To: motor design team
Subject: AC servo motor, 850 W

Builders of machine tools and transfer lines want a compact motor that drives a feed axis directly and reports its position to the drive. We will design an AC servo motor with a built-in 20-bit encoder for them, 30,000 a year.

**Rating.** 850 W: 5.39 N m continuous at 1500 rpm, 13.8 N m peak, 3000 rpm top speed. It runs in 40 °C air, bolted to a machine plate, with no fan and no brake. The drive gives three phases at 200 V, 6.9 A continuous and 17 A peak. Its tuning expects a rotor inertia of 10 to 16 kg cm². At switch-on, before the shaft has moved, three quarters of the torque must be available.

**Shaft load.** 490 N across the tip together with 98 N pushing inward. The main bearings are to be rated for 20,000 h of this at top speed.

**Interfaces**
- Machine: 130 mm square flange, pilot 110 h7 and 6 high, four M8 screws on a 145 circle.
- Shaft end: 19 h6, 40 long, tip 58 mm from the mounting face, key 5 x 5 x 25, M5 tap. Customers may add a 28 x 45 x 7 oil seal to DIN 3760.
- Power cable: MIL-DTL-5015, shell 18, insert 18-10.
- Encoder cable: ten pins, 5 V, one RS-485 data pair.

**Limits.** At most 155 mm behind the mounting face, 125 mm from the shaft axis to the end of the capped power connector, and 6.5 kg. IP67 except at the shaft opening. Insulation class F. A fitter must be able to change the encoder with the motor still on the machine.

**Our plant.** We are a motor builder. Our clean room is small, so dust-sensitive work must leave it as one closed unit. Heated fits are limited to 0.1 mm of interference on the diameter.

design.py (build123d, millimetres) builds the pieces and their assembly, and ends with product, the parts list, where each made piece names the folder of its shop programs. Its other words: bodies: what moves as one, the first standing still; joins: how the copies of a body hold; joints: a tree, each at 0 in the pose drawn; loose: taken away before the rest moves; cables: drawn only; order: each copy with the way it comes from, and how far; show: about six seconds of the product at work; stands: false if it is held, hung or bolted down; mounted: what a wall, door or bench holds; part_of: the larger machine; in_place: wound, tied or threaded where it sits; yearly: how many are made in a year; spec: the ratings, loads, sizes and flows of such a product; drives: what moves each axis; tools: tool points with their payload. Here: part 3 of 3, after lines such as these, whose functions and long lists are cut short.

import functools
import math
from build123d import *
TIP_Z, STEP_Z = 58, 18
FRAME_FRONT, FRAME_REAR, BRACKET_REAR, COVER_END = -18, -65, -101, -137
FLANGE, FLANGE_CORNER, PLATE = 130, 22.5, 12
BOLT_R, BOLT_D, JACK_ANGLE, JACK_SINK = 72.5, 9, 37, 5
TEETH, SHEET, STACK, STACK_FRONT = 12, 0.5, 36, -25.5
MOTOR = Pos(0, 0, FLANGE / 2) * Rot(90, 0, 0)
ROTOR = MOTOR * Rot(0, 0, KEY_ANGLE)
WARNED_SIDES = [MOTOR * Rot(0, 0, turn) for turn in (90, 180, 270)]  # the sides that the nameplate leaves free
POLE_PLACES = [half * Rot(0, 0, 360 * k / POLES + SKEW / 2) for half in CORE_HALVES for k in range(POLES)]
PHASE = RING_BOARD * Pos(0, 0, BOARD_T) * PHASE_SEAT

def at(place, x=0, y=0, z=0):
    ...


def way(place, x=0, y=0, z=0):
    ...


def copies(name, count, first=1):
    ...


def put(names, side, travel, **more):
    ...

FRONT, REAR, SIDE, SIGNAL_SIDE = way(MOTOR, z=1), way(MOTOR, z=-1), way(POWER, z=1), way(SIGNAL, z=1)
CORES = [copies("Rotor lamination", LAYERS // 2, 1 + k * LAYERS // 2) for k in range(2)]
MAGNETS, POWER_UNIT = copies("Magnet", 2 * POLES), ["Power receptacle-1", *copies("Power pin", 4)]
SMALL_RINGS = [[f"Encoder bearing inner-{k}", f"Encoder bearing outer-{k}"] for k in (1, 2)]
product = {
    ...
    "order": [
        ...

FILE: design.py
        # Once the board is staked and soldered, the stator is dipped in class F varnish, baked, and tested at 1500 V.
        {"group": "stator", "steps": [{"put": ["@segment 1"]}, *[put(f"@segment {k + 1}", REAR, 65) for k in range(1, TEETH)], put("@star board", REAR, 15)]},
        *[{"group": f"core {k + 1}", "steps": [{"put": core[:1]}, *[put(sheet, side, 3) for sheet in core[1:]]]} for k, (core, side) in enumerate(zip(CORES, (FRONT, REAR)))],
        {"group": "rotor", "steps": [
            {"put": ["Shaft-1"]}, put("Balance plate-1", REAR, 75), put("@core 1", REAR, 75), put("@core 2", REAR, 55), put("Balance plate-2", REAR, 40),
            *[put(name, way(place, x=1), 12) for name, place in zip(MAGNETS, POLE_PLACES)],
            {"put": ["Magnet band-1"], "in_place": "wound"},
            put(["Rear bearing inner-1", "Rear bearing outer-1"], REAR, 25), put("Circlip-1", REAR, 10)]},
        {"group": "front end", "steps": [
            {"put": ["Front flange-1"]}, put(["Front bearing inner-1", "Front bearing outer-1"], REAR, 25), put("Bearing retainer-1", REAR, 10),
            put(copies("Retainer screw", 3), REAR, 15), put("Frame seal-1", REAR, 10), put("@rotor", REAR, 90)]},
        {"group": "rear end", "steps": [
            {"put": ["Rear bracket-1"]}, put("Power gasket-1", SIDE, 10),
            put(POWER_UNIT, SIDE, 20), put(copies("Receptacle screw", 4), SIDE, 30),  # it comes with its four leads, and their plug and ring terminal pass the block first
            put("Earth terminal-1", FRONT, 35), put("Earth screw-1", FRONT, 40), put("Lead clip-1", FRONT, 35), put("Clip screw-1", FRONT, 40),
            put("Wave washer-1", FRONT, 30), put("Frame seal-2", FRONT, 10)]},
        {"group": "detector", "steps": [{"put": ["Detector board-1"]}, put("Pin header-1", REAR, 10)]},
        {"group": "main board", "steps": [{"put": ["Encoder board-1"]}, put("Harness socket-1", REAR, 10)]},
        {"group": "spindle", "steps": [{"put": ["Encoder shaft-1"]}, put(SMALL_RINGS[0], REAR, 30), put("Encoder wave washer-1", REAR, 25), put("Bearing spacer-1", REAR, 25),
                                       put(SMALL_RINGS[1], REAR, 15)]},
        {"group": "encoder", "steps": [
            {"put": ["Encoder housing-1"]}, put(copies("Detector dowel", 2), REAR, 10), put("@spindle", FRONT, 30), put("Disc hub-1", REAR, 10),
            put("Coupling-1", FRONT, 25), put(copies("Coupling screw", 2), FRONT, 25), put("@detector", REAR, 10), put(copies("Detector screw", 2), REAR, 15),
            put("Code disc-1", REAR, 15),  # turned under a microscope and nudged until its track runs true within 0.002; then its glue is cured by UV
            put("Dust ring-1", REAR, 20), put("Infrared LED-1", REAR, 10), put("@main board", REAR, 10), put(copies("Board screw", 3), REAR, 22)]},
        {"group": "cover", "steps": [
            {"put": ["Encoder cover-1"]}, put("Signal gasket-1", SIGNAL_SIDE, 10), put("Signal receptacle-1", SIGNAL_SIDE, 15), put(copies("Receptacle screw", 4, 5), SIGNAL_SIDE, 20)]},
        {"put": ["Frame-1"]}, put("Stator pin-1", SIDE, 10),  # with sealant
        put("@stator", FRONT, 80),  # over the pin and down to the shoulder, with the frame at 130 C; when the epoxy has set, both registers are finished true to the stator's bore
        put("@front end", FRONT, 85), put(copies("Flange screw", 4), FRONT, 35),
        put("Phase plug-1", way(PHASE, x=1), 12), put("@rear end", REAR, 45), put(copies("Bracket screw", 4), REAR, 35),
        # The encoder comes with peel-off seals on its shaft's bore and its board's hole; they come off here, under a clean-air hood
        put("@encoder", REAR, 25), put("Centre screw-1", REAR, 50), put(copies("Encoder screw", 2), REAR, 30),  # in this order, so that the coupling lies unstrained
        put("Dust seal-1", REAR, 10),  # then direct current holds the rotor on a pole, and the encoder stores that offset and the trim of its signals
        put("Cover gasket-1", REAR, 35), put("Harness plug-1", SIGNAL_SIDE, 8), put("@cover", REAR, 35), put(copies("Cover screw", 4), REAR, 45),
        *[put(f"Warning label-{k + 1}", way(side, x=1), 10) for k, side in enumerate(WARNED_SIDES)],
        put("Nameplate-1", SIDE, 10), put("Key-1", way(ROTOR, x=1), 10), put("Dust cap-1", SIDE, 25),
    ],
    "show": [{"move": {"cap": 40}, "seconds": 0.8}, {"move": {"shaft": 90}, "seconds": 0.6}, {"move": {"shaft": 180}, "seconds": 0.6},
             {"move": {"shaft": -180}, "seconds": 1.2}, {"move": {"shaft": 1080}, "seconds": 2.8, "steady": True}],
    "stands": False,
    "mounted": ["Front flange-1"],
    "part_of": "machine feed axis",
    "spec": {
        "size": [None, TIP_Z - COVER_END, FLANGE], "grams": 5500, "volts": 200, "watts": 850, "ip": 67,  # but for the shaft opening, whose oil seal is an option
        "mates": [["Front flange-1", f"PCD {2 * BOLT_R:g}"]],
        "loads": [{"on": "Shaft-1", "newtons": 490, "way": [0, 0, -1], "at": at(MOTOR, z=TIP_Z)}, {"on": "Shaft-1", "newtons": 98, "way": REAR, "at": at(MOTOR, z=TIP_Z)}],
    },
}
